**Hand-over after the visit to the regional education authority**

The authority wants a small two-legged humanoid robot with 19 driven axes, for secondary-school programming lessons, dance shows and club contests. It buys by tender, 1,000 a year. Bids are scored on proof of each point below and on spares that can still be had in five years. It wants a middle-priced machine: better than a toy, but price decides between bids that pass.

What it must do:
- Walk, sidestep, turn, stand briefly on one leg, and hold a squat on both feet.
- Move its arms from hanging, out to the side, to overhead, and bend the elbow in more than one direction. Each arm carries a 50 g prop tied to the hand.
- Turn any unloaded joint at a pace of a quarter turn in 0.3 s.
- Run for half an hour on a charge at a mean draw of 22 W.
- Replay stored sequences, started by a wireless gamepad from 8 m or by hand on the robot.

Limits:
- Standing straight with its arms down, it goes on a shelf with 410 mm of height and 270 mm of width per robot.
- Pupils carry it: 2 kg at most.
- One switch stops every motor.
- A teacher replaces any drive with hand screwdrivers, without soldering.

What the schools already have:
- Balance chargers for 7.4 V lithium packs, with a three-pole JST XH socket at 2.5 mm pitch.
- PCs with Mini-B USB cables.

It is used indoors and dry, at 10 to 35 °C, on tables, lino and wooden gym floors. It needs CE marking, including radio and electromagnetic compatibility.

The authority has no view on how it is built or where the parts come from.

# The design

**Where the 19 axes go**

Walking with flat soles needs roll and pitch at hip and ankle, and a knee: five axes a leg. That leaves nine. Four in each arm (shoulder pitch, shoulder roll, upper-arm twist, elbow) let the elbow bend in any direction, and the last one turns the head.

The alternative is a yaw axis in each hip and three-axis arms, also 19. It turns more neatly, but the elbow then bends in one plane only. A further drive in line with the leg also adds about 47 mm, which takes a 365 mm robot to 412 mm, past the shelf. I keep the arm twist. The robot turns by sliding a lightly loaded foot.

**The drives are the limbs**

Motors in the trunk with rods to the joints would give light limbs. But 19 servos of 60 g put 1.14 kg high above the feet, and the rods to knee and ankle would have to cross two moving hip axes. So each joint has its own servo, and the cases are the bones, joined by short brackets.

The servo, 40 x 20 x 40.5 mm, is a metal-geared hobby type for 7.4 V, which suits the schools' chargers. It stalls at 1.67 N m and turns at 375°/s, so a quarter turn takes 0.24 s. I take 0.6 N m as the torque it can hold; the supplier states none, so this needs a test. The shoulder pitch gets a 270° version in the same case, because the arm swings from -90° to 180°. The others turn 180°.

**What the joints must hold**

The robot weighs 1.77 kg, or 17.4 N.

- Knee, squat on two feet: thigh and shin are 60 and 59 mm between axes, so with the weight over the ankles the lever never exceeds 60 mm. 8.7 N x 60 mm = 0.52 N m, or 0.55 with both props.
- Knee, on one leg: 0.6 N m / 17.4 N = 35 mm of lever, which is a leg bent by about 70°. Deeper bends on one leg are for moments only.
- Hip roll, on one leg with the trunk upright: with a leg estimated at 0.36 kg, (1.05 kg x 33 mm + 0.36 kg x 66 mm) x 9.81 = 0.57 N m. Both props raise it to 0.6 N m, all that I allow. Leaning the trunk over the standing leg lowers it.
- Shoulder, arm level with the prop: three 60 g servos at 10, 57 and 116 mm and 50 g at 188 mm give 0.20 N m, plus a little for the brackets.

**Joints held on both sides**

With an output on one side only, the leg's load would hang about 27 mm off the servo's middle: 17.4 N x 27 mm = 0.47 N m of tilt on one small bearing. I therefore choose a double-shaft servo and a U-shaped fork, with one ear on the drive horn and one on an idler horn opposite. Fourteen joints are built this way. Shoulder pitch, arm twist and head hang on the drive horn alone, where the loads are lighter. That leaves more play, and whether the shoulder's output bears the tilt needs a test.

One fork serves all fourteen joints. At hip and ankle, two are bolted web to web at right angles, which puts the roll and pitch axes 44 mm apart.

The fork is 1 mm aluminium 5052-H32. Stall torque through one ear bends it hardest at the fold, 16.8 mm wide: 1,670 / (16.8² / 6) = 36 MPa, against a yield near 190 MPa. Lips 4.5 mm high stiffen the web, which twists between ear and bolts; how far it gives at stall needs a test. Steel of the same thickness would weigh almost three times as much.

**A knee with 135° of travel**

The knee servo sits at 65° to the hip servo, pointing forward and up. The shin's fork then stays 115° away from the case at one end of its travel and 110° at the other. The leg is straight at 21°. One folded channel holds both servos of the thigh.

**Feet that reach inward**

The ankle axes are about 68 mm apart. Each sole reaches 27 mm inboard, leaving some 14 mm between the feet, and 56 mm outboard. The rubber pads reach 23.5 mm inboard, so an upright robot's centre lies about 10 mm outside the standing foot. It must shift its weight, by leaning and reaching out an arm, before it lifts the other foot. The sole is 124 mm long, with raised rims against bending.

**Trunk, battery and board**

Two plates clamp the hip servos between them, so the case height of 40.5 mm sets the trunk's depth. Shoulder plates close the flanks. The head servo's horn is fixed to a sunken top plate, and its case turns as the head.

The battery lies in front and the controller behind. A 7.4 V, 2,200 mAh pack holds 16.3 Wh, which is 44 minutes at 22 W. The bay is 20 mm deep: 2.5 of hook-and-loop tape, 15 of pack, 2 of foam and 0.5 of air.

Nineteen stalled servos draw 19 x 2.5 = 47.5 A, and the pack gives 55 A. The board splits this into two rails, each with a 25 A fuse and a transistor. The small main switch drives both transistors and so stops every motor. The back cover has an opening beside it for the Mini-B socket. That socket, the fuses and the transistors aren't drawn on the board yet. A run button sits behind the neck, and the gamepad receiver looks out through a window in the metal back cover.

**Making 1,000 a year**

Moulded brackets would need twelve moulds for 1,000 robots. Laser-cut and bent sheet needs none, so all brackets and covers are made that way except the fork: at 14,000 a year it pays for a progressive die. Bending asks for a 1 mm inside radius and small reliefs where bends end. Seats are 40.9 mm wide for the 40.5 mm case, and forks 51.9 mm for 51.5 mm over the horns, to allow for paint and bending scatter. Pads are die-cut. Servos, horns, battery, connectors and screws are bought.

**Leads past moving joints**

Each leg's leads run down its outer side in spiral wrap, tied at the hip fork and the shin holder with 1 mm plastic-coated wire, twisted and opened by hand. Cable ties would have to be cut for each of the ten leg servos, and the 2.5 mm gap above the ankle servo is too narrow for a strap. The wire's twisted ends, 10 mm long, point back and keep 33 mm from the leg's middle. The turning forks reach 30.2 mm with their screw heads, which leaves 2.8 mm. The knees, ankles and elbows have 450 mm leads, the rest 300 mm. The slack is smallest at hip roll, with 86 mm of lead for a need of up to 80 mm. Arm leads leave by slots in the back cover, slit open so that the cover comes off with the leads plugged in.

**Assembly and service**

The trunk is built up from the rear plate with its board: hip servos, shoulders, front plate, head, battery and chest cover. Legs and arms are finished separately. The legs' forks slide over the hip servos' horns, and the arms' horns slide into the shoulder forks. Then come the plugs and the back cover.

To change a servo, the teacher takes out its horn and case screws and pulls its plug. The twist servo's case screws lie behind the shoulder roll servo and its horn screws behind the elbow servo, so both come out first. The head servo's horn screws lie under the top plate, which is unscrewed first. For the ten leg servos, hip roll included, the coated wire round the leads is untwisted by hand, then twisted again with its ends laid back. Nuts pressed into the trunk's sheets need no spanner. Lock nuts sit only on the bolted webs, which stay together.

**Check against the brief**

- 19 axes: met.
- Height 410 mm: met, 365 mm with the legs fully stretched.
- Width 270 mm: met, about 242 mm over the elbow screws, with the left arm at its lowest, 5° out.
- Mass 2 kg: met, 1.77 kg.
- Quarter turn in 0.3 s: met, 0.24 s by the servo's rating.
- Half an hour at 22 W: met by calculation, 44 minutes.
- Arm range: met. The right shoulder roll turns from 0 to 180°; at 0° the elbow screws clear the hip fork only with the twist turned. The left turns from 5 to 185°, so that arm hangs 5° out. With 106 mm from shoulder to elbow, that is 106 x sin 5° = 9 mm, and the arm still hangs. The twist turns the elbow's plane.
- 50 g prop: to be tested. The shoulder needs 0.2 N m of an estimated 0.6, but its overhung output also takes about 0.3 N m of tilt.
- Held squat: to be tested, also at 35 °C, since 0.55 N m with both props is close to the estimated 0.6.
- Walking, sidestep and one-leg stand: to be tested. Hip roll reaches its estimated holding torque.
- Turning: to be tested. It depends on the floor, since a foot must slide.
- Gamepad at 8 m: to be tested. The receiver is rated for 10 m, but sits behind metal with a 34 x 12 mm window.
- Start by hand: open until the board has its processor. The run button is in place.
- Replay of stored sequences: open. The board's processor, memory and program have still to be worked out.
- One stop switch: open until the board has its transistors, through which the switch cuts both rails. There are no brakes, so the robot sags when stopped.
- Chargers: met, by the pack's three-pole XH plug at 2.5 mm pitch.
- Mini-B USB: open until the board has its socket.
- Screwdriver service: met, since the wire round the leg leads opens by hand and its ends clear the forks by 2.8 mm. Shoulder pitch and hip roll servos mean taking the trunk apart.
- Spares for five years: open. The screws and plugs are common, but the double-shaft case needs a supply agreement.
- 10 to 35 °C: to be tested, with a half-hour run at either end.
- CE marking: to be tested.
- Price: not costed. Parts, sheet work and assembly have to be priced before the bid.

Other trade-offs: it has no balance sensor, so a push can topple it, and from a table it can land on a pupil's foot. Safety on a table is therefore missed: it needs a cord from the trunk to a clamp on the table, too short to let it fall as far as a foot. The cord's fixing has to be worked out, and it limits how far the robot walks. Limbs can meet near the ends of their travel, which the stored sequences must avoid. Pupils write sequences too, and 20 mm from an axis a finger is pinched with up to 1.67 N m / 20 mm = 84 N. The board must therefore refuse poses in which limbs meet, and a label on the chest cover warns pupils to keep their fingers out while it moves, since the feet stand only 14 mm apart. What travel the limits cost, and where a finger can still be caught, has to be worked out.

The model that follows still lacks the cord and the board's processor, memory, fuses, transistors and Mini-B socket. All must be in place, and the pose limits set in the board, before the robot is released.

design.py (build123d, millimetres) builds the pieces and their assembly, and ends with product, the parts list, where each made piece names the folder of its shop programs. Its other words: bodies: what moves as one, the first standing still; joins: how the copies of a body hold; joints: a tree, each at 0 in the pose drawn; cables: drawn only; order: each copy with the way it comes from, and how far; show: about six seconds of the product at work; yearly: how many are made in a year; spec: the ratings, loads, sizes and flows of such a product; drives: what moves each axis; tools: tool points with their payload; balances: it walks, flies, swims or balances. Part 1 of 2:

FILE: design.py
"""Servo humanoid with 19 axes: double-shaft servos joined by bent aluminium brackets."""

import math

from build123d import *


X, Y, Z = Vector(1, 0, 0), Vector(0, 1, 0), Vector(0, 0, 1)
SIDES = {"right": -1, "left": 1}

# Sheet: every bracket and cover
T = 1.0
BEND_R = 1.0
SETBACK = BEND_R + T  # from the outside corner of a square bend to its flat
RELIEF = 0.6  # radius of the notch where a bend ends
CORNER_R, WIDE_R = 1.0, 3.0
SCREW_HOLE = 2.2
PILOT_HOLE = 1.5  # in the servos and horns, for the 2 mm tapping screws
CLINCH_HOLE, CLINCH_D, CLINCH_H, CLINCH_SHANK, CLINCH_BITE = 4.2, 6.3, 1.5, 0.9, 0.06  # M2 self-clinching nut
CENTRE_HOLE = 8.0

# Servo: its axis is z, the drive horn lies toward +z and the far end toward +x
SERVO_L, SERVO_W, SERVO_H = 40.0, 20.0, 40.5
SERVO_NOSE = 10.0  # from the axis to the near end
SERVO_FAR = SERVO_L - SERVO_NOSE
FACE = SERVO_H / 2
SERVO_EDGE_R = 1.2
SEAMS, SEAM_W = (11.0, 28.0), 0.3  # from the idler face
POCKET_R, POCKET_DEPTH = 3.2, 1.5  # at the corners, over the case screws
CHAMFER, HORN_LEAD_IN = 0.3, 0.5
BOSS_D, BOSS_H = 13.0, 1.5
PIVOT_BASE_D, PIVOT_BASE_H, PIVOT_D = 10.0, 1.3, 6.0
GROMMET, GROMMET_AT, GROMMET_L = (6.5, 5.0), 9.0, 3.0
ROW_1, ROW_2, ROW_3, ROW_HALF = 12.5, 20.5, 27.5, 7.0  # screw holes of the case
ROW_0 = -7.5
CASE_HOLE_DEPTH = 5.5
SPLINE_D, SPLINE_ROOT_D, SPLINE_TEETH, SPLINE_TOP = 5.9, 5.4, 25, 4.8  # 25T servo spline
JOURNAL_D, JOURNAL_DEPTH = 6.0, 8.0
HORN_D, HORN_CIRCLE = 20.0, 14.0
DRIVE_OUT, DRIVE_T = 6.5, 4.0  # outer face of the drive horn above the case, and its thickness
IDLER_OUT, IDLER_T = 4.5, 3.0
IDLER_RING_D, IDLER_RING_H = 18.0, 1.0  # lengthens the screw holes
HORN_WEB, HORN_HUB_D, HORN_RECESS_D = 1.0, 9.0, 6.2
HORN_THREAD, HORN_THREAD_DEPTH = 3.0, 6.5  # M3
PIVOT_PILOT, PIVOT_PILOT_DEPTH, WASHER_D = 2.3, 7.5, 7.0
PLAY = 0.2
RATED, STALL, SPEED = 0.6, 1.67, 375  # N m, and degrees a second
VOLTS, STALL_AMPS = 7.4, 2.5
# Forks and servo seats are wider inside than what slides in, for paint and the scatter of the bends; the case's round edges and the horns' chamfers lead in.
# In a fork the idler horn floats out on its pivot to meet the ear
FIT = 0.4
IDLER_FACE = FACE + IDLER_OUT + FIT
OFFSET = (DRIVE_OUT - IDLER_OUT - FIT) / 2  # a fork's middle from the middle of its servo


def pair(row):
    return [(row, -ROW_HALF), (row, ROW_HALF)]


DRIVE_HOLES = [*pair(ROW_2), (ROW_3, 0)]
SPARE_HOLE = (2 * ROW_2 - ROW_3, 0)
IDLER_HOLES = [*pair(ROW_1), *pair(ROW_3)]
FLANGE_HOLES = [*DRIVE_HOLES, *pair(ROW_3)]  # serves either face of a servo
TWIST_HOLES = [*pair(ROW_0), *pair(ROW_1)]

# Fork and servo holder
FORK_SPAN = SERVO_H + DRIVE_OUT + IDLER_OUT + FIT + 2 * T
FORK_WIDTH = 22.0
FORK_REACH = 22.0  # from the outside of the web to the axis
FORK_SPARE = 17.0
LIP = 4.5
LIP_GAP = 0.5
CHANNEL = SERVO_H + FIT + 2 * T  # outside width of all that is screwed across a servo
HOLDER_REACH = 37.0
HOLDER_EAR_END = 9.5  # the square ear stops so far from the axis
TWIST_AHEAD = 4.0  # the twist axis lies ahead of the holder's middle

# Thigh, from the hip pitch axis
KNEE_BACK, KNEE_DOWN, KNEE_SET = 22.0, 56.0, 65.0  # the knee servo is set at this angle to the hip servo
THIGH_FRONT, THIGH_REAR = 11.5, 10.0
THIGH_TOP, THIGH_BOTTOM, THIGH_REAR_BOTTOM = 17.5, 55.0, 47.5

# Foot, from the ankle roll axis
SOLE = 12.5
FOOT_IN, FOOT_OUT = 27.0, 56.0
TOE, HEEL = 75.0, 49.0
FOOT_CLIP, FOOT_CLIP_X = 9.0, 21.5
FOOT_HOLE_IN = 10.5
RIM_HIGH, RIM_LOW, RIM_RAMP, RIM_STEP = 11.0, 7.0, 8.0, 4.0
RIM_DIP = (-32.0, 6.0)
WINDOW_IN, WINDOW_OUT = 13.0, 34.0
TAB_FRONT, TAB_LOW, TAB_STEP = 3.5, -7.5, 9.5
TAB_REAR_LOW = -9.5  # clears the idler horn
PAD_T, PAD_L, PAD_INSET = 1.0, 38.0, 1.5  # rubber under the sole

# Hand, from the elbow axis
PALM_BACK, PALM_START, KNUCKLE = 11.5, 27.5, 67.5
FINGER_L, FINGER_ANGLE, FINGERTIP_L, FINGERTIP_BAR = 20.5, 45.0, 8.5, 3.0
KNUCKLE_BAR = 2.0  # the slots between the fingers start clear of the knuckle bend
FINGERS = 4
PALM_HOLE_AT = 60.5
PALM_WINDOW = (33.0, 44.5, 53.0)  # sill, eaves, ridge
PALM_WINDOW_W = 17.0
WRIST, HAND_FRONT, HAND_SIDE_END = 12.5, 10.0, 50.0
THUMB_ROOT, THUMB_TIP, THUMB_W = 44.0, 63.0, 8.0

# Torso, from the middle between the hip roll axes
HIP_X = 33.0
SIDE_X = 60.0
SHOULDER_Z = 75.0
WAIST_X, WAIST_Z = 50.0, 35.5
PELVIS_X, PELVIS_Z = 19.0, -7.0
PELVIS_HOLE = (10.0, -1.5)
HIP_NOTCH_X, HIP_NOTCH_Z, HIP_SLOT_W, HIP_SLOT_Z = 8.0, 8.5, 6.4, (13.0, 24.5)
HIP_HORN_X = 43.5
PLATE_TOP = 93.0
TAB_X, TAB_TOP, TAB_L = (48.5, 58.0), 98.0, 13.0
TOP_SCREW = (53.25, 13.0)
SIDE_BOTTOM, SIDE_FLANGE_TOP, SIDE_TOP_L = 42.0, 89.0, 10.0
SIDE_FLANGE_L, SIDE_SCREW_X, SIDE_SCREW_Z = 12.0, 53.0, (47.0, 84.0)
TOP_HALF = 20.0
NECK_Z, NECK_X = 93.0, 45.0
NECK_WINDOW = 12.0
LEAD_SLOT = (12.0, 5.0)
BOSS_WINDOW_W, BOSS_WINDOW_Z, BOSS_WINDOW_SILL = 16.0, (63.0, 67.0, 82.5), 8.0  # round the shoulder servo's boss: sill, widest, top
SUPPLY_WINDOW, SUPPLY_Z = (18.0, 10.0), 75.0  # the board's supply lead passes with its XT60 socket
SHOULDER_CASE_X = SIDE_X - T - FACE
SHOULDER_LEAD_X = SHOULDER_CASE_X - FACE + GROMMET_AT

# Covers
CHEST_POST_L, CHEST_FACET = 20.0, 40.0
CHEST_X, CHEST_CORNER_Z, CHEST_TIP_Z = 48.0, 31.0, 13.0
CHEST_NOTCH_X, CHEST_NOTCH_Z, CHEST_ROOF_X = 24.0, 84.0, 29.0
POST_X, POST_HIGH_Z, CHEST_POST_Z = 37.0, 83.5, 21.0
CHEST_POSTS = [(-POST_X, POST_HIGH_Z), (POST_X, POST_HIGH_Z), (0, CHEST_POST_Z)]
PULSE_Z, PULSE_ENDS, PULSE_STEP, PULSE_H, PULSE_W = 61.0, (-30.0, 35.0), 5.0, 8.5, 1.0
COVER_TOP, COVER_BOTTOM, COVER_GAP = 93.5, 35.0, 0.5
COVER_SIDE_TOP = COVER_TOP - T - COVER_GAP
NOTCH_LAND, NOTCH_R = 0.2, 0.4
COVER_SLOT_Z, COVER_SLOT_L, COVER_SLOT_W = 64.0, 26.0, 5.5  # the balance plug passes
LAY_IN = 4.0  # a slit that lets leads into the back cover's slots, and the battery's lead into the chest cover's left slot, from the side
BACK_X, BACK_FACET = 47.0, 55.0
BACK_POST_L, SPACER_L, POST_LOW_Z = 28.0, 3.0, 42.0
BACK_POSTS = [(s * POST_X, z) for z in (POST_LOW_Z, POST_HIGH_Z) for s in (-1, 1)]
BACK_ROOF_L = 18.0
RADIO_WINDOW, RADIO_WINDOW_Z = (34.0, 12.0), 59.0  # over the receiver's aerial
BUNDLE_X, BUNDLE_Y = 48.5, 29.0
M2, POST_AF, NUT_AF, NUT_H, LOCK_NUT_H = 2.0, 3.5, 4.0, 1.6, 2.2  # M2 standoffs and nuts

# Controller and battery
BOARD_W, BOARD_H, BOARD_T, BOARD_R = 84.0, 51.0, 1.6, 2.0
BOARD_Z = 62.5
BOARD_Y = FACE + T + SPACER_L
PITCH, PIN, PIN_HOLE = 2.54, 0.64, 1.0  # standard 0.1 inch pin header
CHANNELS = 12
CONTACT_GRIP = 0.04  # a plug's contacts are sprung open by so much
HEADER_X, HEADER_BASE, PIN_UP, PIN_DOWN = 28.0, 2.5, 6.0, 3.0
PLUG_W, PLUG_T, PLUG_H, PLUG_KEY, PLUG_PLAY = 7.8, 2.5, 14.0, 0.7, 0.08  # JR servo plug
PORTS = {"usb": (22.0, 12.0, 7.0), "switch": (0.0, 9.0, 5.5)}  # place across the torso, width, height over the board; a fingertip fits between plug and knob
PORT_BELOW = 2.6  # a Mini-B plug's grip reaches so far under the board's top
SWITCH_BODY, KNOB, KNOB_L, KNOB_TRAVEL = (8.6, 4.4, 4.7), 2.0, 8.0, 2.0  # SK-12D07 slide switch; its knob stands 6 below the back cover
SWITCH_LEGS = {(0.5, 0.9): (-2.0, 0.0, 2.0), (0.9, 1.5): (-4.1, 4.1)}  # (leg, hole): places of its pins and lugs
SWITCH_AT = (-PORTS["switch"][0], (SWITCH_BODY[1] - BOARD_H) / 2)
BUTTON_AT, BUTTON_PITCH, BUTTON_BODY, BUTTON_AXIS = (0.0, 22.4), 4.5, (7.0, 5.6, 7.2), 4.0  # PTS645 angled push button: its plunger points up, behind the neck
PLUNGER_D, PLUNGER_L = 3.5, 8.35  # from its pins
BUTTON_LEGS = {(0.7, 1.0): (BUTTON_PITCH, 0.0), (1.0, 1.3): (BUTTON_BODY[0], -2.5)}  # (leg, hole): pitch and place of its pins and lugs
SUPPLY_AT, SUPPLY_PITCH, SUPPLY_HOLE = (0.0, SUPPLY_Z - BOARD_Z), 7.2, 3.0  # the supply lead is soldered into the board; plus lies toward its -x
XT60_PITCH, XT60_PIN, XT60_W, XT60_T, XT60_L = 7.2, 3.5, 15.7, 8.2, 16.0  # XT60 plug and socket
XT60_KEY, XT60_WALL, XT60_DEPTH, XT60_CAP = 2.2, 0.8, 8.0, 5.0
XH_PITCH, XH_PIN_HOLE, XH_PIN_Y, XH_END, XH_WALL, XH_FLOOR = 2.5, 0.95, 0.525, 2.45, 0.75, 1.8  # JST XH plugs and socket
XH_SOCKET_T, XH_SOCKET_H, XH_PLUG_T, XH_PLUG_H, XH_RIB = 5.75, 7.0, 4.1, 7.5, 0.7
BALANCE_POLES, RECEIVER_POLES, RECEIVER_SOCKET_AT = 3, 6, (15.0, -20.0)
RECEIVER, RECEIVER_Z, RECEIVER_TAPE_Z = (42.0, 25.0, 10.0), 54.5, 47.0
FOAM_TAPE = (15.0, 10.0, 1.0)
# The bay is CHEST_POST_L deep: tape, pack and pad leave 0.5 of air, and the pad gives 1 more to a thicker tape or a swollen pack
BATTERY_L, BATTERY_W, BATTERY_T, BATTERY_R, BATTERY_Z = 96.0, 35.0, 15.0, 2.0, 60.0  # two flat cells in a sleeve, with their protection board
TAPE = (70.0, 18.0, 2.5)  # hook and loop together
SOCKET_TAPE = (15.0, 12.0, TAPE[2])  # hook and loop under the XT60 socket
CHEST_PAD, CHEST_PAD_T = (84.0, 32.0), 2.0
LABEL, LABEL_Z = (50.0, 14.0, 0.2), 40.0  # on the chest cover, below the heartbeat

LEAD_D, POWER_LEAD_D, LEG_WRAP_D, ARM_WRAP_D = 1.2, 3.5, 10.0, 5.0  # cores of 22 and 14 AWG
LEAD_L, LONG_LEAD_L = 300.0, 450.0  # a servo's usual lead, and that of the knees, ankles and elbows
TIE_D, TIE_END_L, SLEEVE_L = 1.0, 10.0, 5.0

CHEST_Y = FACE + T + CHEST_POST_L  # inner faces of the covers
BACK_Y = BOARD_Y + BOARD_T + BACK_POST_L

LEAN_BACK, HEAD_YAW = 8, -9
POSE = {
    "right": {"hip roll": 10, "hip pitch": 35, "knee": 55, "shoulder pitch": 63, "shoulder roll": 15, "arm twist": -8, "elbow": 92},
    "left": {"hip roll": 13, "hip pitch": 25, "knee": 20, "shoulder pitch": -71, "shoulder roll": 184, "arm twist": 174, "elbow": 76},
}
# A servo turns 180 degrees, and 270 at the shoulder pitch; the left arm's horns are set further round on their splines.
# The brackets or the other leg end the shorter ranges: the ankle rolls from the servo's top to the foot's inner rim.
TRAVEL = {
    "head yaw": (-90, 90), "shoulder pitch": (-90, 180), "shoulder roll": (0, 180), "arm twist": (-30, 150), "elbow": (-70, 110),
    "left shoulder roll": (5, 185), "left arm twist": (-5, 175),
    "hip roll": (-15, 80), "hip pitch": (-72, 108), "knee": (0, 135), "ankle pitch": (-70, 70), "ankle roll": (-24, 55),
}
def setback(angle):
    return SETBACK * math.tan(math.radians(abs(angle) / 2))


def bend(sheet, start, end, angle):
    """Adds a bend along the edge start-end of the sheet that lies on this plane; a positive angle folds toward the plane's normal.
    Gives the plane of the flange, which lies left of the edge: x runs along the edge, and y counts from the outside corner."""
    a, b = sheet.from_local_coords(start), sheet.from_local_coords(end)
    along, up = (b - a).normalized(), sheet.z_dir
    hinge = Axis(a + up * (SETBACK if angle > 0 else -BEND_R), along if angle > 0 else -along)
    revolve(Face(Wire.make_polygon([a, b, b + up * T, a + up * T])), hinge, abs(angle))
    root = a + along * (sheet.origin - a).dot(along) - up.cross(along) * setback(angle)
    return Plane(Vertex(root).rotate(hinge, abs(angle)).center(), along, up.rotate(Axis((0, 0, 0), hinge.direction), abs(angle)))


def outline(*corners):
    """A face through corners (x, y) or (x, y, radius)."""
    face = Face(Wire.make_polygon([c[:2] for c in corners]))
    for x, y, radius in (c for c in corners if len(c) == 3):
        face = face.fillet_2d(radius, [face.vertices().sort_by_distance((x, y, 0))[0]])
    return face if face.normal_at().Z > 0 else -face


def both_sides(*half):
    """The corners of an outline that is symmetric about x = 0, from those of its +x half."""
    return [*half, *((-c[0], *c[1:]) for c in reversed(half) if c[0])]


def holes(places, diameter=SCREW_HOLE):
    with Locations(*places):
        Circle(diameter / 2, mode=Mode.SUBTRACT)


def horn_pattern(start=0):
    return [(HORN_CIRCLE / 2 * math.cos(a), HORN_CIRCLE / 2 * math.sin(a)) for a in (math.radians(start + 90 * k) for k in range(4))]


def lipped_web(span):
    """Adds a web with a stiffening lip on each long edge and a bend at each end; gives the planes of the two ears."""
    x, y = span / 2 - SETBACK, FORK_WIDTH / 2 - SETBACK
    with BuildSketch() as web:
        Rectangle(2 * x, 2 * y)
        holes([(i * x, k * y) for i in (-1, 1) for k in (-1, 1)], 2 * RELIEF)
    extrude(web.sketch, T)
    for s in (-1, 1):
        with BuildSketch(bend(Plane.XY, (-s * (x - RELIEF), s * y), (s * (x - RELIEF), s * y), 90)) as lip:
            add(outline(*both_sides((span / 2 - T - LIP_GAP, SETBACK), (span / 2 - T - LIP_GAP, LIP, RELIEF))))
        extrude(lip.sketch, T)
    return [bend(Plane.XY, (s * x, s * (y - RELIEF)), (s * x, -s * (y - RELIEF)), 90) for s in (1, -1)]


def round_ear(centre):
    """An ear as wide as a fork that ends in a half circle round a centre hole."""
    with Locations((0, centre)):
        Circle(FORK_WIDTH / 2)
        Rectangle(FORK_WIDTH, centre - SETBACK, align=(Align.CENTER, Align.MAX))
    holes([(0, centre)], CENTRE_HOLE)


def make_fork():
    with BuildPart() as fork:
        for ear in lipped_web(FORK_SPAN):
            with BuildSketch(ear):
                round_ear(FORK_REACH)
                holes([(x, FORK_REACH + y) for x, y in horn_pattern()])
            extrude(amount=T)
        with BuildSketch():
            Circle(CENTRE_HOLE / 2)
            with Locations(*horn_pattern(45), (-FORK_SPARE, 0), (FORK_SPARE, 0)):
                Circle(SCREW_HOLE / 2)
        extrude(amount=T, mode=Mode.SUBTRACT)
    return fork.part


def holder_ears():
    """Adds a servo holder without the holes of its web: a round ear at +x for the drive face, a square one for the idler face."""
    drive, idler = lipped_web(CHANNEL)
    with BuildSketch(drive) as ear:
        round_ear(HOLDER_REACH - ROW_2)
        holes([(y, HOLDER_REACH - x) for x, y in (*DRIVE_HOLES, SPARE_HOLE)])
    extrude(ear.sketch, T)
    with BuildSketch(idler) as ear:
        add(outline(*both_sides((FORK_WIDTH / 2, SETBACK), (FORK_WIDTH / 2, HOLDER_REACH - HOLDER_EAR_END, CORNER_R))))
        holes([(0, HOLDER_REACH - ROW_2)], CENTRE_HOLE)
        holes([(y, HOLDER_REACH - x) for x, y in IDLER_HOLES])
    extrude(ear.sketch, T)


def make_shin_holder():
    with BuildPart() as holder:
        holder_ears()
        with BuildSketch():
            Circle(CENTRE_HOLE / 2)
            with Locations(*horn_pattern(45)):
                Circle(SCREW_HOLE / 2)
        extrude(amount=T, mode=Mode.SUBTRACT)
    return holder.part


def make_arm_holder():
    with BuildPart() as holder:
        holder_ears()
        with BuildSketch():  # the twist servo's pivot and its four screws
            with Locations((TWIST_AHEAD, 0)):
                Circle(PIVOT_BASE_D / 2 + PLAY)
            with Locations(*((TWIST_AHEAD - x, y) for x, y in TWIST_HOLES)):
                Circle(SCREW_HOLE / 2)
        extrude(amount=T, mode=Mode.SUBTRACT)
    return holder.part


def on_knee_servo(x, y):
    """A point of the knee servo's face, as (back, down) from the hip pitch axis."""
    sin, cos = math.sin(math.radians(KNEE_SET)), math.cos(math.radians(KNEE_SET))
    return KNEE_BACK - x * sin + y * cos, KNEE_DOWN - x * cos - y * sin


KNEE_HOLES = [(ROW_3, 0), (ROW_2, ROW_HALF), *pair(ROW_3)]


def make_thigh_channel():
    """Lies on its front, with y down the thigh from the hip pitch axis."""
    x, depth = CHANNEL / 2 - SETBACK, THIGH_FRONT + THIGH_REAR
    places = [*((across, row) for row, across in FLANGE_HOLES), *(on_knee_servo(*hole) for hole in KNEE_HOLES)]
    with BuildPart() as channel:
        with BuildSketch():
            add(outline(*both_sides((x, THIGH_TOP), (x, THIGH_BOTTOM))))
        extrude(amount=T)
        for s in (-1, 1):
            start, end = ((s * x, THIGH_BOTTOM), (s * x, THIGH_TOP))[::s]
            with BuildSketch(bend(Plane.XY, start, end, 90)):
                add(outline((-s * THIGH_TOP, SETBACK), (-s * THIGH_TOP, depth, CORNER_R),
                            (-s * THIGH_REAR_BOTTOM, depth, CORNER_R), (-s * THIGH_BOTTOM, SETBACK)))
                holes([(-s * down, THIGH_FRONT + back) for back, down in places])
            extrude(amount=T)
    return channel.part


def make_hand():
    """Lies on its back, with y toward the fingers from the elbow axis."""
    x, depth = CHANNEL / 2 - SETBACK, PALM_BACK + HAND_FRONT
    finger, step = CHANNEL / (2 * FINGERS - 1), setback(FINGER_ANGLE)
    fingers = [(-CHANNEL / 2 + 2 * k * finger, -CHANNEL / 2 + (2 * k + 1) * finger) for k in range(FINGERS)]
    sill, eaves, ridge = PALM_WINDOW
    notch = HAND_SIDE_END + 2 * RELIEF
    with BuildPart() as hand:
        with BuildSketch():
            add(outline(*both_sides((x, PALM_START), (x, notch), (CHANNEL / 2, notch, RELIEF), (CHANNEL / 2, KNUCKLE - step))))
            holes([(s * x, HAND_SIDE_END + RELIEF) for s in (-1, 1)], 2 * RELIEF)
            holes([(0, PALM_HOLE_AT)], CENTRE_HOLE)
            add(outline(*both_sides((PALM_WINDOW_W / 2, sill), (PALM_WINDOW_W / 2, eaves), (0, ridge))), mode=Mode.SUBTRACT)
        extrude(amount=T)
        for s in (-1, 1):
            start, end = ((s * x, HAND_SIDE_END), (s * x, PALM_START))[::s]
            with BuildSketch(bend(Plane.XY, start, end, 90)):
                side = [(WRIST, SETBACK, CORNER_R), (WRIST, depth, 2 * CORNER_R), (THUMB_TIP - THUMB_W / 2, depth), (THUMB_TIP - THUMB_W / 2, depth - THUMB_W),
                        (THUMB_ROOT, depth - THUMB_W, RELIEF), (HAND_SIDE_END, 2 * SETBACK, CORNER_R), (HAND_SIDE_END, SETBACK)]
                add(outline(*((-s * c[0], *c[1:]) for c in side)))
                with Locations((-s * (THUMB_TIP - THUMB_W / 2), depth - THUMB_W / 2)):
                    Circle(THUMB_W / 2)
                holes([(-s * row, PALM_BACK + across) for row, across in FLANGE_HOLES])
            extrude(amount=T)
        middle = bend(Plane.XY, (-CHANNEL / 2, KNUCKLE - step), (CHANNEL / 2, KNUCKLE - step), FINGER_ANGLE)
        with BuildSketch(middle):
            add(outline(*both_sides((CHANNEL / 2, step), (CHANNEL / 2, FINGER_L - step))))
            with Locations(*((x1, KNUCKLE_BAR) for _, x1 in fingers[:-1])):
                Rectangle(finger, FINGER_L, align=(Align.MIN, Align.MIN), mode=Mode.SUBTRACT)
        extrude(amount=T)
        for x0, x1 in fingers:
            tips = bend(middle, (x0, FINGER_L - step), (x1, FINGER_L - step), FINGER_ANGLE)
        with BuildSketch(tips):
            add(outline(*both_sides((CHANNEL / 2, step), (CHANNEL / 2, FINGERTIP_L, CORNER_R))))
            with Locations(*((x1, FINGERTIP_L - FINGERTIP_BAR) for _, x1 in fingers[:-1])):
                Rectangle(finger, FINGERTIP_L, align=(Align.MIN, Align.MAX), mode=Mode.SUBTRACT)
        extrude(amount=T)
    return hand.part


FOOT_FRONT_HOLES = [(ROW_3, 0), (ROW_2, -ROW_HALF)]  # along the servo, and up


def make_left_foot():
    """Stands on its sole, with the ankle roll axis over the y axis."""
    inner, outer = -FOOT_IN + SETBACK, FOOT_OUT - SETBACK
    front, rear = -TOE + FOOT_CLIP, HEEL - FOOT_CLIP
    root = CHANNEL / 2 - T + SETBACK
    with BuildPart() as foot:
        with BuildSketch():
            add(outline((inner, front), (-FOOT_IN + FOOT_CLIP_X, -TOE, WIDE_R), (FOOT_OUT - FOOT_CLIP_X, -TOE, WIDE_R), (outer, front),
                        (outer, rear), (FOOT_OUT - FOOT_CLIP_X, HEEL, WIDE_R), (-FOOT_IN + FOOT_CLIP_X, HEEL, WIDE_R), (inner, rear)))
            add(outline((-WINDOW_IN, -root), (WINDOW_OUT, -root), (WINDOW_OUT, root), (-WINDOW_IN, root)), mode=Mode.SUBTRACT)
            for x0, x1 in ((-WINDOW_IN, -SERVO_NOSE), (SERVO_FAR, WINDOW_OUT)):  # reliefs beside the tabs, fully round where the sole bends most
                with Locations(((x0 + x1) / 2, 0)):
                    SlotCenterToCenter(2 * root, x1 - x0, rotation=90, mode=Mode.SUBTRACT)
            holes([(x, y) for x in (-FOOT_IN + FOOT_HOLE_IN, FOOT_OUT - FOOT_HOLE_IN) for y in (front, rear)])
        extrude(amount=T)
        for s, x in ((-1, inner), (1, outer)):
            start, end = ((x, rear), (x, front))[::s]
            with BuildSketch(bend(Plane.XY, start, end, 90)):
                rim = [(front, SETBACK), (front + RIM_RAMP, RIM_HIGH, CORNER_R), (RIM_DIP[0], RIM_HIGH, CORNER_R), (RIM_DIP[0] + RIM_STEP, RIM_LOW, CORNER_R),
                       (RIM_DIP[1] - RIM_STEP, RIM_LOW, CORNER_R), (RIM_DIP[1], RIM_HIGH, CORNER_R), (rear - RIM_RAMP, RIM_HIGH, CORNER_R), (rear, SETBACK)]
                add(outline(*((-s * c[0], *c[1:]) for c in rim)))
            extrude(amount=T)
        for s, low, top, screws in ((1, TAB_LOW, TAB_FRONT, FOOT_FRONT_HOLES), (-1, TAB_REAR_LOW, SERVO_W / 2, IDLER_HOLES)):  # tabs raised from the window
            start, end = ((-SERVO_NOSE, -s * root), (SERVO_FAR, -s * root))[::s]
            with BuildSketch(bend(Plane.XY, start, end, 90)):
                tab = [(-SERVO_NOSE, SETBACK), (-SERVO_NOSE, SOLE + low, RELIEF), (TAB_STEP, SOLE + low, CORNER_R),
                       (TAB_STEP, SOLE + top, CORNER_R), (SERVO_FAR, SOLE + top, CORNER_R), (SERVO_FAR, SETBACK)]
                add(outline(*((s * c[0], *c[1:]) for c in tab)))
                holes([(s * row, SOLE + up) for row, up in screws])
            extrude(amount=T)
    return foot.part


def make_right_foot():
    with BuildPart() as foot:
        add(make_left_foot())
        mirror(about=Plane.YZ, mode=Mode.REPLACE)
    return foot.part


def make_sole_pad(length):
    """Its clipped end lies PAD_INSET from the x axis."""
    half = (FOOT_IN + FOOT_OUT) / 2
    side = half - SETBACK - PAD_INSET
    with BuildPart() as pad:
        with BuildSketch():
            add(outline(*both_sides((half - FOOT_CLIP_X, PAD_INSET, WIDE_R), (side, FOOT_CLIP + PAD_INSET, CORNER_R), (side, length, CORNER_R))))
        extrude(amount=PAD_T)
    return pad.part


def make_toe_pad():
    return make_sole_pad(PAD_L)


def make_heel_pad():
    return make_sole_pad(HEEL - FACE - 3 * SETBACK)


def make_torso_plate():
    """Front and rear plate alike; the tabs point toward the other plate."""
    slot, (slot_from, slot_to) = HIP_SLOT_W / 2, HIP_SLOT_Z
    servo_holes = {*IDLER_HOLES, *DRIVE_HOLES}
    with BuildPart() as plate:
        with BuildSketch():
            add(outline(*both_sides(
                (PELVIS_X, PELVIS_Z, CORNER_R), (HIP_X - HIP_NOTCH_X, HIP_NOTCH_Z, 2 * CORNER_R), (HIP_X - slot, slot_from, CORNER_R), (HIP_X - slot, slot_to, RELIEF),
                (HIP_X + slot, slot_to, RELIEF), (HIP_X + slot, slot_from, CORNER_R), (HIP_X + HIP_NOTCH_X, HIP_NOTCH_Z, CORNER_R), (HIP_HORN_X, HIP_NOTCH_Z, CORNER_R),
                (WAIST_X, WAIST_Z, CORNER_R), (SIDE_X, WAIST_Z, CORNER_R), (SIDE_X, PLATE_TOP, CORNER_R), (TAB_X[1], PLATE_TOP), (TAB_X[1], TAB_TOP - SETBACK),
                (TAB_X[0], TAB_TOP - SETBACK), (TAB_X[0], PLATE_TOP, CORNER_R))))
            for s in (-1, 1):
                holes([(s * HIP_X + across, row) for row, across in sorted(servo_holes)])
                holes([(s * PELVIS_HOLE[0], PELVIS_HOLE[1]), *((s * SIDE_SCREW_X, z) for z in SIDE_SCREW_Z)])
            holes(sorted({*CHEST_POSTS, *BACK_POSTS}))
            with Locations((0, SUPPLY_Z)):
                RectangleRounded(*SUPPLY_WINDOW, CORNER_R, mode=Mode.SUBTRACT)
        extrude(amount=T)
        for s in (-1, 1):
            x0, x1 = sorted(s * x for x in TAB_X)
            with BuildSketch(bend(Plane.XY, (x0, TAB_TOP - SETBACK), (x1, TAB_TOP - SETBACK), 90)):
                add(outline((x0, SETBACK), (x1, SETBACK), (x1, TAB_L, CORNER_R), (x0, TAB_L, CORNER_R)))
                holes([(s * TOP_SCREW[0], FACE + T - TOP_SCREW[1])], CLINCH_HOLE)
            extrude(amount=T)
    return plate.part


def make_shoulder_plate():
    """Lies on its outer face, with y up from the hip roll axes."""
    x, top = FACE - SETBACK, TAB_TOP + T - SETBACK
    notch = SIDE_FLANGE_TOP + 2 * RELIEF
    sill, widest, lintel = BOSS_WINDOW_Z
    with BuildPart() as plate:
        with BuildSketch():
            add(outline(*both_sides((x, SIDE_BOTTOM), (x, notch), (TOP_HALF - T, notch), (TOP_HALF - T, top))))
            holes([(s * x, SIDE_FLANGE_TOP + RELIEF) for s in (-1, 1)], 2 * RELIEF)
            add(outline(*both_sides((BOSS_WINDOW_SILL / 2, sill, CORNER_R), (BOSS_WINDOW_W / 2, widest, CORNER_R), (BOSS_WINDOW_W / 2, lintel, RELIEF))), mode=Mode.SUBTRACT)
            holes([(across, SHOULDER_Z - row) for row, across in DRIVE_HOLES])
        extrude(amount=T)
        for s in (-1, 1):  # flanges that the torso plates are screwed to
            start, end = ((s * x, SIDE_FLANGE_TOP), (s * x, SIDE_BOTTOM))[::s]
            with BuildSketch(bend(Plane.XY, start, end, 90)):
                add(outline((-s * SIDE_BOTTOM, SETBACK), (-s * SIDE_BOTTOM, SIDE_FLANGE_L, CORNER_R),
                            (-s * SIDE_FLANGE_TOP, SIDE_FLANGE_L, CORNER_R), (-s * SIDE_FLANGE_TOP, SETBACK)))
                holes([(-s * z, SIDE_X - SIDE_SCREW_X) for z in SIDE_SCREW_Z], CLINCH_HOLE)
            extrude(amount=T)
        with BuildSketch(bend(Plane.XY, (T - TOP_HALF, top), (TOP_HALF - T, top), 90)):
            add(outline(*both_sides((TOP_HALF - T, SETBACK), (TOP_HALF - T, SIDE_TOP_L, CORNER_R))))
            holes([(s * TOP_SCREW[1], SIDE_X - TOP_SCREW[0]) for s in (-1, 1)])
        extrude(amount=T)
    return plate.part


def make_top_plate():
    """A hat section whose sunken middle carries the head."""
    x, rise = NECK_X - BEND_R, TAB_TOP + 2 * T - (NECK_Z - T)
    with BuildPart() as plate:
        with BuildSketch():
            Rectangle(2 * x, 2 * TOP_HALF)
            holes([(0, 0)], CENTRE_HOLE)
            holes(horn_pattern())
            with Locations((-SHOULDER_LEAD_X, 0), (SHOULDER_LEAD_X, 0)):
                SlotOverall(*LEAD_SLOT, mode=Mode.SUBTRACT)
            with Locations((-x, 0), (x, 0)):
                RectangleRounded(2 * SETBACK, NECK_WINDOW, RELIEF, mode=Mode.SUBTRACT)
        extrude(amount=T)
        for s in (-1, 1):
            for y0, y1 in ((TOP_HALF, NECK_WINDOW / 2), (-NECK_WINDOW / 2, -TOP_HALF)):
                wall = bend(Plane.XY, (s * x, s * y0), (s * x, s * y1), 90)
            with BuildSketch(wall):
                add(outline(*both_sides((TOP_HALF, SETBACK), (TOP_HALF, rise - SETBACK))))
                with Locations((0, SETBACK)):
                    RectangleRounded(NECK_WINDOW, SETBACK, RELIEF, mode=Mode.SUBTRACT)
            extrude(amount=T)
            with BuildSketch(bend(wall, (-TOP_HALF, rise - SETBACK), (TOP_HALF, rise - SETBACK), -90)):
                add(outline(*both_sides((TOP_HALF, SETBACK), (TOP_HALF, SIDE_X - NECK_X, CORNER_R))))
                holes([(k * TOP_SCREW[1], TOP_SCREW[0] - NECK_X) for k in (-1, 1)])
            extrude(amount=T)
    return plate.part


def cover_sides(half, angle, depth, bottom, slits):
    """Adds the slanted facet and the slotted side wall at both edges of a cover's face. slits: the sides whose slot is slit open."""
    top, first, second = COVER_SIDE_TOP, setback(angle), setback(90 - angle)
    facet_l = (SIDE_X - half) / math.cos(math.radians(angle))
    wall_l = depth - (SIDE_X - half) * math.tan(math.radians(angle)) - COVER_GAP
    for s in (-1, 1):
        start, end = ((s * (half - first), top), (s * (half - first), bottom))[::s]
        facet = bend(Plane.XY, start, end, angle)
        with BuildSketch(facet) as flat:
            add(outline((-s * top, first), (-s * bottom, first), (-s * COVER_BOTTOM, facet_l - second), (-s * top, facet_l - second)))
        extrude(flat.sketch, T)
        start, end = ((-s * top, facet_l - second), (-s * COVER_BOTTOM, facet_l - second))[::s]
        with BuildSketch(bend(facet, start, end, 90 - angle)) as flat:
            add(outline((-s * top, second), (-s * COVER_BOTTOM, second), (-s * COVER_BOTTOM, wall_l, CORNER_R), (-s * top, wall_l, CORNER_R)))
            with Locations((-s * COVER_SLOT_Z, wall_l - SETBACK - COVER_SLOT_W / 2)):
                SlotOverall(COVER_SLOT_L, COVER_SLOT_W, mode=Mode.SUBTRACT)
                if s in slits:
                    with Locations((-s * (COVER_SLOT_L / 2 - COVER_SLOT_W), 0)):
                        Rectangle(LAY_IN, COVER_SLOT_W, align=(Align.CENTER, Align.MIN), mode=Mode.SUBTRACT)
        extrude(flat.sketch, T)


def corner_relief(x, side_end, bend_at, inward):
    """The corners of the notch between the bend of a cover's facet at x and that of its roof or floor; the last is where the second bend ends."""
    near, far, bottom = x - NOTCH_LAND, x - NOTCH_LAND - 2 * RELIEF, bend_at + inward * T
    return [(x, side_end), (near, side_end), (near, bottom, NOTCH_R), (far, bottom, NOTCH_R), (far, bend_at)]


def make_chest_cover():
    """Lies on its face, with y up from the hip roll axes; +x is the robot's right."""
    x, top, depth = CHEST_X - setback(CHEST_FACET), COVER_TOP - SETBACK, CHEST_POST_L + T
    relief = corner_relief(x, COVER_SIDE_TOP, top, -1)
    edge, crease = relief[-1][0], (SIDE_X - CHEST_X) * math.tan(math.radians(CHEST_FACET))
    pulse = [(PULSE_ENDS[0], 0), (-2 * PULSE_STEP, 0), (-PULSE_STEP, PULSE_H), (PULSE_STEP, -PULSE_H), (2 * PULSE_STEP, 0), (PULSE_ENDS[1], 0)]
    roof = [(CHEST_NOTCH_X, SETBACK), (edge, SETBACK), (SIDE_X, crease + SETBACK, CORNER_R), (SIDE_X, depth - COVER_GAP, CORNER_R),
            (CHEST_ROOF_X, depth - COVER_GAP, CORNER_R)]
    with BuildPart() as cover:
        with BuildSketch():
            add(outline(*both_sides((0, CHEST_TIP_Z, CORNER_R), (x, CHEST_CORNER_Z), *relief, (CHEST_NOTCH_X, top), (0, CHEST_NOTCH_Z, RELIEF))))
            holes(CHEST_POSTS)
            with BuildLine():  # the heartbeat is cut right through
                Polyline(*((-u, PULSE_Z + v) for u, v in pulse))
                offset(amount=PULSE_W / 2)
            make_face(mode=Mode.SUBTRACT)
        extrude(amount=T)
        cover_sides(CHEST_X, CHEST_FACET, depth, CHEST_CORNER_Z, slits=(-1,))
        for s in (-1, 1):
            start, end = ((s * CHEST_NOTCH_X, top), (s * edge, top))[::s]
            with BuildSketch(bend(Plane.XY, start, end, 90)):
                add(outline(*((s * c[0], *c[1:]) for c in roof)))
            extrude(amount=T)
    return cover.part


def make_chest_pad():
    """Self-adhesive foam that keeps the cover and the edges of its slot off the battery"""
    with BuildPart() as pad:
        with BuildSketch():
            RectangleRounded(*CHEST_PAD, WIDE_R)
        extrude(amount=CHEST_PAD_T)
    return pad.part


def make_back_cover():
    """Lies on its face, with y up from the hip roll axes. Its face"""
    x, depth = BACK_X - setback(BACK_FACET), BACK_Y - FACE
    top, bottom, board = COVER_TOP - SETBACK, COVER_BOTTOM + SETBACK, BACK_POST_L + T
    upper, lower = corner_relief(x, COVER_SIDE_TOP, top, -1), corner_relief(x, COVER_BOTTOM, bottom, 1)
    edge, crease = upper[-1][0], (SIDE_X - BACK_X) * math.tan(math.radians(BACK_FACET))
    with BuildPart() as cover:
        with BuildSketch():
            add(outline(*both_sides(*reversed(lower), *upper)))
            holes(BACK_POSTS)
            with Locations((0, RADIO_WINDOW_Z)):
                RectangleRounded(*RADIO_WINDOW, WIDE_R, mode=Mode.SUBTRACT)
        extrude(amount=T)
        cover_sides(BACK_X, BACK_FACET, depth, COVER_BOTTOM, slits=(-1, 1))
        with BuildSketch(bend(Plane.XY, (-edge, top), (edge, top), 90)):
            add(outline(*both_sides((edge, SETBACK), (edge, BACK_ROOF_L, WIDE_R))))
        extrude(amount=T)
        with BuildSketch(bend(Plane.XY, (edge, bottom), (-edge, bottom), 90)):
            notch = BUNDLE_X - LEG_WRAP_D / 2 - T  # the legs' leads come in at the corners
            add(outline(*both_sides((edge, SETBACK), (SIDE_X - 2 * SETBACK, crease, 2 * CORNER_R), (notch, crease, LEG_WRAP_D / 2), (notch, depth - COVER_GAP, WIDE_R))))
            for port, (place, width, height) in PORTS.items():
                with Locations((-place, board - height)):  # the notch for the switch is open, so that the cover passes its knob
                    RectangleRounded(width, depth if port == "switch" else height + PORT_BELOW, RELIEF, align=(Align.CENTER, Align.MIN), mode=Mode.SUBTRACT)
        extrude(amount=T)
    return cover.part


def on_board(x, z):
    """A place on the torso's back in the board's coordinates."""
    return -x, z - BOARD_Z


HEADER_PINS = [(i * PITCH, (k - (CHANNELS - 1) / 2) * PITCH) for k in range(CHANNELS) for i in (-1, 0, 1)]


def in_row(count, pitch, y=0.0):
    return [((k - (count - 1) / 2) * pitch, y) for k in range(count)]


def make_controller():
    """The bare board"""
    with BuildPart() as board:
        with BuildSketch():
            RectangleRounded(BOARD_W, BOARD_H, BOARD_R)
            holes([on_board(*post) for post in BACK_POSTS])
            holes([(s * HEADER_X + x, y) for s in (-1, 1) for x, y in HEADER_PINS], PIN_HOLE)
            with Locations(SUPPLY_AT):
                holes(in_row(2, SUPPLY_PITCH), SUPPLY_HOLE)
            with Locations(RECEIVER_SOCKET_AT):
                holes(in_row(RECEIVER_POLES, XH_PITCH), XH_PIN_HOLE)
            with Locations(SWITCH_AT):
                for (_, hole), places in SWITCH_LEGS.items():
                    holes([(x, 0) for x in places], hole)
            with Locations(BUTTON_AT):
                for (_, hole), row in BUTTON_LEGS.items():
                    holes(in_row(2, *row), hole)
        extrude(amount=BOARD_T)
    return board.part


# Bought parts


def spline(depth, mode=Mode.ADD):
    """Adds or cuts the 25-tooth servo spline, down from its top."""
    with BuildSketch(Plane.XY.offset(FACE + SPLINE_TOP)) as teeth:
        Polygon(*(Vector((SPLINE_ROOT_D if k % 2 else SPLINE_D) / 2, 0).rotate(Axis.Z, 180 * k / SPLINE_TEETH) for k in range(2 * SPLINE_TEETH)), align=None)
    extrude(teeth.sketch, -depth, mode=mode)


def disc(diameter, z0, z1, mode=Mode.ADD):
    with Locations((0, 0, (z0 + z1) / 2)):
        Cylinder(diameter / 2, abs(z1 - z0), mode=mode)


def make_servo_case():
    middle = (SERVO_L / 2 - SERVO_NOSE, 0)
    with BuildPart() as case:
        with Locations(middle):
            Box(SERVO_L, SERVO_W, SERVO_H)
        fillet(case.edges(), SERVO_EDGE_R)
        for seam in SEAMS:  # bottom, middle and top of the case
            with BuildSketch(Plane.XY.offset(seam - FACE)):
                with Locations(middle):
                    Rectangle(SERVO_L + T, SERVO_W + T)
                    RectangleRounded(SERVO_L - 2 * SEAM_W, SERVO_W - 2 * SEAM_W, SERVO_EDGE_R, mode=Mode.SUBTRACT)
            extrude(amount=SEAM_W / 2, both=True, mode=Mode.SUBTRACT)
        with Locations(*((x, s * SERVO_W / 2, FACE) for x in (CORNER_R - SERVO_NOSE, SERVO_FAR - CORNER_R) for s in (-1, 1))):
            Cylinder(POCKET_R, 2 * POCKET_DEPTH, mode=Mode.SUBTRACT)
        disc(BOSS_D, FACE, FACE + BOSS_H)
        disc(PIVOT_BASE_D, -FACE, -FACE - PIVOT_BASE_H)
        disc(PIVOT_D, -FACE, -FACE - IDLER_OUT)
        chamfer(case.edges().group_by(Axis.Z)[0], CHAMFER)
        with BuildSketch(Plane.YZ.offset(-SERVO_NOSE)):
            with Locations((0, GROMMET_AT - FACE)):
                RectangleRounded(*GROMMET, CORNER_R)
        extrude(amount=-GROMMET_L, taper=8)
        disc(JOURNAL_D + PLAY / 2, FACE - JOURNAL_DEPTH, FACE + BOSS_H, Mode.SUBTRACT)
        disc(PIVOT_PILOT, -FACE - IDLER_OUT, -FACE - IDLER_OUT + PIVOT_PILOT_DEPTH, Mode.SUBTRACT)
        for side, places in ((1, [*DRIVE_HOLES, SPARE_HOLE]), (-1, [*IDLER_HOLES, *pair(ROW_0)])):
            with Locations(*((x, y, side * FACE) for x, y in places)):
                Cylinder(PILOT_HOLE / 2, 2 * CASE_HOLE_DEPTH, mode=Mode.SUBTRACT)
    return case.part


def make_servo_output():
    with BuildPart() as output:
        disc(JOURNAL_D, FACE - JOURNAL_DEPTH, FACE + BOSS_H)
        spline(SPLINE_TOP - BOSS_H)
        disc(HORN_THREAD, FACE + SPLINE_TOP - HORN_THREAD_DEPTH, FACE + SPLINE_TOP, Mode.SUBTRACT)
    return output.part


def horn_disc(z0, z1):
    with BuildSketch(Plane.XY.offset(z0)) as flat:
        Circle(HORN_D / 2)
        holes(horn_pattern(), PILOT_HOLE)
    return extrude(flat.sketch, z1 - z0)


def make_drive_horn():
    top = FACE + DRIVE_OUT
    with BuildPart() as horn:
        horn_disc(top - DRIVE_T, top)
        chamfer([e for e in horn.edges().filter_by(GeomType.CIRCLE) if e.radius > HORN_CIRCLE / 2], HORN_LEAD_IN)
        disc(HORN_HUB_D, FACE + BOSS_H + CHAMFER, top - DRIVE_T)
        spline(SPLINE_TOP, Mode.SUBTRACT)
        disc(HORN_THREAD + PLAY, FACE, top, Mode.SUBTRACT)
        disc(HORN_RECESS_D, FACE + SPLINE_TOP + HORN_WEB, top, Mode.SUBTRACT)
    return horn.part

def make_idler_horn():
    bottom = -IDLER_FACE
    with BuildPart() as horn:
        horn_disc(bottom, bottom + IDLER_T)
        chamfer([e for e in horn.edges().filter_by(GeomType.CIRCLE) if e.radius > HORN_CIRCLE / 2], HORN_LEAD_IN)
        with BuildSketch(Plane.XY.offset(bottom + IDLER_T)):
            Circle(IDLER_RING_D / 2)
            holes([(0, 0)], PIVOT_BASE_D + 2 * PLAY)
            holes(horn_pattern(), PILOT_HOLE)
        extrude(amount=IDLER_RING_H)
        disc(PIVOT_D + PLAY, bottom, bottom + IDLER_T, Mode.SUBTRACT)
        disc(WASHER_D + 2 * PLAY, bottom, bottom + FIT + PLAY, Mode.SUBTRACT)
    return horn.part


def make_screw(d, length, head_d, head_h, point=0.0, washer_d=0.0):
    """A pan head screw with a cross recess; the shank points to -z."""
    tip = (d / 10, -length, -length + point) if point else (0.38 * d, -length, -length + 0.12 * d)
    seat = [(washer_d / 2, 0), (washer_d / 2, 0.5), (head_d / 2, 0.5)] if washer_d else [(head_d / 2, 0)]
    with BuildPart() as screw:
        with BuildSketch(Plane.XZ):
            Polygon((0, -length), tip[:2], (d / 2, tip[2]), (d / 2, 0), *seat, (head_d / 2, 0.5 * head_h), (0.32 * head_d, head_h), (0, head_h), align=None)
        revolve()
        with BuildSketch(Plane.XY.offset(head_h)):
            Rectangle(0.55 * head_d, 0.13 * head_d)
            Rectangle(0.13 * head_d, 0.55 * head_d)
        extrude(amount=-0.55 * head_h, mode=Mode.SUBTRACT)
    return screw.part


def make_hexagon(across_flats, length):
    """An M2 nut or standoff."""
    with BuildPart() as hexagon:
        with BuildSketch():
            RegularPolygon(across_flats / 2, 6, major_radius=False)
            holes([(0, 0)], M2)
        extrude(amount=length)
    return hexagon.part


def make_lock_nut():
    with BuildPart() as nut:
        add(make_hexagon(NUT_AF, NUT_H))
        disc(NUT_AF - PLAY, NUT_H, LOCK_NUT_H)
        disc(M2, 0, LOCK_NUT_H, Mode.SUBTRACT)
    return nut.part


def make_clinch_nut():
    """Its body stands on z = 0."""
    with BuildPart() as nut:
        disc(CLINCH_D, 0, CLINCH_H)
        disc(CLINCH_HOLE + CLINCH_BITE, -CLINCH_SHANK, 0)
        disc(M2, -CLINCH_SHANK, CLINCH_H, Mode.SUBTRACT)
    return nut.part


def plug_outline():
    """The section of a JR servo plug: two bevelled corners mark it. Plus is the middle pin, so a plug that is turned round does no harm."""
    x, y = PLUG_W / 2, PLUG_T / 2
    return outline(*both_sides((x, -y), (x, y - PLUG_KEY), (x - PLUG_KEY, y)))


def make_servo_header():
    with BuildPart() as header:
        with BuildSketch():
            Rectangle(3 * PITCH, CHANNELS * PITCH)
        extrude(amount=HEADER_BASE)
        with BuildSketch(Plane.XY.offset(-PIN_DOWN)):
            with Locations(*HEADER_PINS):
                Rectangle(PIN, PIN)
        extrude(amount=PIN_DOWN + HEADER_BASE + PIN_UP)
    return header.part


def make_servo_plug():
    with BuildPart() as plug:
        with BuildSketch():
            add(plug_outline())
        extrude(amount=PLUG_H)
        with BuildSketch():
            with GridLocations(PITCH, 0, 3, 1):
                Rectangle(PIN - CONTACT_GRIP, PIN - CONTACT_GRIP)
        extrude(amount=PIN_UP + 1, mode=Mode.SUBTRACT)
    return plug.part


def xt60_outline(inset=0.0):
    """The section of an XT60: square at the plus end, -x, and bevelled at the minus end."""
    x, y = XT60_W / 2 - inset, XT60_T / 2 - inset
    return outline((-x, -y), (x - XT60_KEY, -y), (x, XT60_KEY - y), (x, y - XT60_KEY), (x - XT60_KEY, y), (-x, y))


def xt60_length(z0, z1, inset=0.0, mode=Mode.ADD):
    with BuildSketch(Plane.XY.offset(z0)) as section:
        add(xt60_outline(inset))
    extrude(section.sketch, z1 - z0, mode=mode)


def make_power_socket():
    """Its mouth lies at z = 0 and its lead leaves toward -z."""
    with BuildPart() as socket:
        xt60_length(-XT60_L, 0)
        xt60_length(-XT60_L - XT60_CAP, -XT60_L, CHAMFER)
        xt60_length(-XT60_DEPTH, 0, XT60_WALL, Mode.SUBTRACT)
        with Locations(*in_row(2, XT60_PITCH)):
            disc(XT60_PIN, -XT60_DEPTH, -1)
    return socket.part


def make_power_plug():
    with BuildPart() as plug:
        xt60_length(-XT60_DEPTH, 0, XT60_WALL + PLUG_PLAY)
        xt60_length(0, XT60_L - XT60_DEPTH)
        xt60_length(XT60_L - XT60_DEPTH, XT60_L - XT60_DEPTH + XT60_CAP, CHAMFER)
        with Locations(*in_row(2, XT60_PITCH)):
            disc(XT60_PIN - CONTACT_GRIP, -XT60_DEPTH, 0, Mode.SUBTRACT)
    return plug.part


def xh_length(poles, inset=0.0):
    return (poles - 1) * XH_PITCH + 2 * (XH_END - inset)


def make_xh_plug(poles):
    """A JST XH plug with its contacts on the x axis; two ribs at +y key it, and its lead leaves at the top."""
    with BuildPart() as plug:
        with BuildSketch():
            with Locations((0, -XH_PIN_Y)):
                Rectangle(xh_length(poles, XH_WALL + PLUG_PLAY), XH_PLUG_T)
            with Locations(*in_row(2, (poles - 1) * XH_PITCH, XH_PLUG_T / 2 - XH_PIN_Y)):
                Rectangle(XH_RIB, 2 * XH_RIB)
        extrude(amount=XH_PLUG_H)
        with Locations((0, -XH_PIN_Y, XH_PLUG_H)):
            Box(xh_length(poles), XH_PLUG_T, XH_RIB, align=(Align.CENTER, Align.CENTER, Align.MAX))
        with Locations(*in_row(poles, XH_PITCH)):
            Box(PIN - CONTACT_GRIP, PIN - CONTACT_GRIP, 2 * (XH_SOCKET_H - XH_FLOOR), mode=Mode.SUBTRACT)
    return plug.part


def make_receiver_socket():
    with BuildPart() as socket:
        with BuildSketch():
            with Locations((0, -XH_PIN_Y)):
                Rectangle(xh_length(RECEIVER_POLES), XH_SOCKET_T)
        extrude(amount=XH_SOCKET_H)
        with BuildSketch(Plane.XY.offset(XH_FLOOR)):
            with Locations((0, -XH_PIN_Y)):
                Rectangle(xh_length(RECEIVER_POLES, XH_WALL), XH_SOCKET_T - 2 * XH_WALL)
            with Locations(*in_row(2, (RECEIVER_POLES - 1) * XH_PITCH, XH_PLUG_T / 2)):
                Rectangle(XH_RIB + 2 * PLAY, XH_PLUG_T)
        extrude(amount=XH_SOCKET_H, mode=Mode.SUBTRACT)
        with BuildSketch(Plane.XY.offset(-PIN_DOWN)):
            with Locations(*in_row(RECEIVER_POLES, XH_PITCH)):
                Rectangle(PIN, PIN)
        extrude(amount=PIN_DOWN + XH_SOCKET_H - 1)
    return socket.part


def make_main_switch():
    """Its knob points to -y and is drawn in the on position."""
    width, depth, height = SWITCH_BODY
    with BuildPart() as switch:
        Box(width, depth, height, align=(Align.CENTER, Align.CENTER, Align.MIN))
        with Locations((-KNOB_TRAVEL / 2, -depth / 2, height / 2)):
            Box(KNOB, KNOB_L, KNOB, align=(Align.CENTER, Align.MAX, Align.CENTER))
        for (leg, _), places in SWITCH_LEGS.items():
            with Locations(*((x, 0) for x in places)):
                disc(leg, -PIN_DOWN, 0)
    return switch.part


def make_run_button():
    with BuildPart() as button:
        Box(*BUTTON_BODY, align=(Align.CENTER, Align.CENTER, Align.MIN))
        with Locations(Plane.ZX.shift_origin((0, 0, BUTTON_AXIS))):
            disc(PLUNGER_D, 0, PLUNGER_L)
        for (leg, _), row in BUTTON_LEGS.items():
            with Locations(*in_row(2, *row)):
                disc(leg, -PIN_DOWN, 0)
    return button.part


def make_block(sizes, radius=0.0):
    """A battery, receiver or tape, lying on z = 0."""
    with BuildPart() as block:
        Box(*sizes, align=(Align.CENTER, Align.CENTER, Align.MIN))
        if radius:
            fillet(block.edges(), radius)
    return block.part


# The skeleton: a frame for each link, on the axis of the joint that moves it


def frame(origin, z, x):
    return Location(Plane(origin, x, z))


def point(place, local=(0, 0, 0)):
    return (place * Pos(Vector(local))).position


def heading(place, local):
    return point(place, local) - place.position


def skeleton(tilt, floor=0.0):
    """The links' frames, and the joints as name: (parent, child, axis in the child's frame, angle), with the torso tilted sideways by tilt."""
    links, joints = {"torso": Pos(0, 0, -floor) * Rot(-LEAN_BACK, tilt, 0)}, {}

    def hinge(name, parent, child, origin, axis, angle):
        links[child] = links[parent] * Pos(origin) * Rot(*(axis * angle))
        joints[name] = (parent, child, axis, angle)

    hinge("head yaw", "torso", "head", (0, 0, NECK_Z + DRIVE_OUT + FACE), Z, HEAD_YAW)
    for side, s in SIDES.items():
        angle = dict(POSE[side])

        def limb(name, parent, child, origin, axis):
            hinge(f"{side} {name}", parent if parent == "torso" else f"{side} {parent}", f"{side} {child}", origin, axis, angle[name])

        limb("shoulder pitch", "torso", "shoulder", (s * (SHOULDER_CASE_X + FACE + DRIVE_OUT), 0, SHOULDER_Z), -X)
        limb("shoulder roll", "shoulder", "upper arm", (s * FORK_REACH, OFFSET, 0), -s * Y)
        limb("arm twist", "upper arm", "elbow", (0, -TWIST_AHEAD, -HOLDER_REACH - SERVO_H - DRIVE_OUT), s * Z)
        limb("elbow", "elbow", "hand", (-s * OFFSET, 0, -FORK_REACH), -X)
        limb("hip roll", "torso", "hip", (s * HIP_X, 0, 0), -s * Y)
        limb("hip pitch", "hip", "thigh", (-s * OFFSET, -OFFSET, -2 * FORK_REACH), -X)
        limb("knee", "thigh", "shin", (0, KNEE_BACK, -KNEE_DOWN), X)
        up = heading(links[f"{side} shin"].inverse(), Z)
        angle["ankle pitch"], angle["ankle roll"] = math.degrees(math.atan2(up.Y, up.Z)), s * math.degrees(math.asin(up.X))
        limb("ankle pitch", "shin", "ankle", (s * OFFSET, 0, -FORK_REACH - HOLDER_REACH), -X)
        limb("ankle roll", "ankle", "foot", (s * OFFSET, OFFSET, -2 * FORK_REACH), s * Y)
    return links, joints


def standing():
    """The skeleton with both soles on the floor."""
    tilt = 0.0
    for _ in range(6):
        right, left = (skeleton(tilt)[0][f"{side} foot"].position for side in SIDES)
        tilt += math.degrees(math.atan2(left.Z - right.Z, left.X - right.X))
    return skeleton(tilt, left.Z - SOLE - PAD_T)


LINKS, JOINTS = standing()
TORSO = LINKS["torso"]

# The copies, in the order of assembly

PLACES, BODY_OF, PLACE_OF = {}, {}, {}
ORDER, JOINS, SERVOS = [], [], {}
FLIP = Rot(180, 0, 0)


def copy(piece, link, local):
    """Places one more copy of a piece on a link, and gives its name."""
    PLACES.setdefault(piece, []).append(LINKS[link] * local)
    name = f"{piece}-{len(PLACES[piece])}"
    BODY_OF[name], PLACE_OF[name] = link, PLACES[piece][-1]
    return name


def put(names, way=None, travel=15):
    """A step of the order. With no way given, the copies come along the z axis of the first."""
    names = [names] if isinstance(names, str) else names
    return {"put": names, "from": list(heading(PLACE_OF[names[0]], Z) if way is None else way), "travel": travel}


def group(name, *steps):
    ORDER.append({"group": name, "steps": [{"put": steps[0]["put"]}, *steps[1:]]})
    return f"@{name}"


def screws(link, face, places, piece="Tapping screw"):
    """The step that drives screws into the plane z = 0 of face."""
    return put([copy(piece, link, face * Pos(x, y)) for x, y in places])
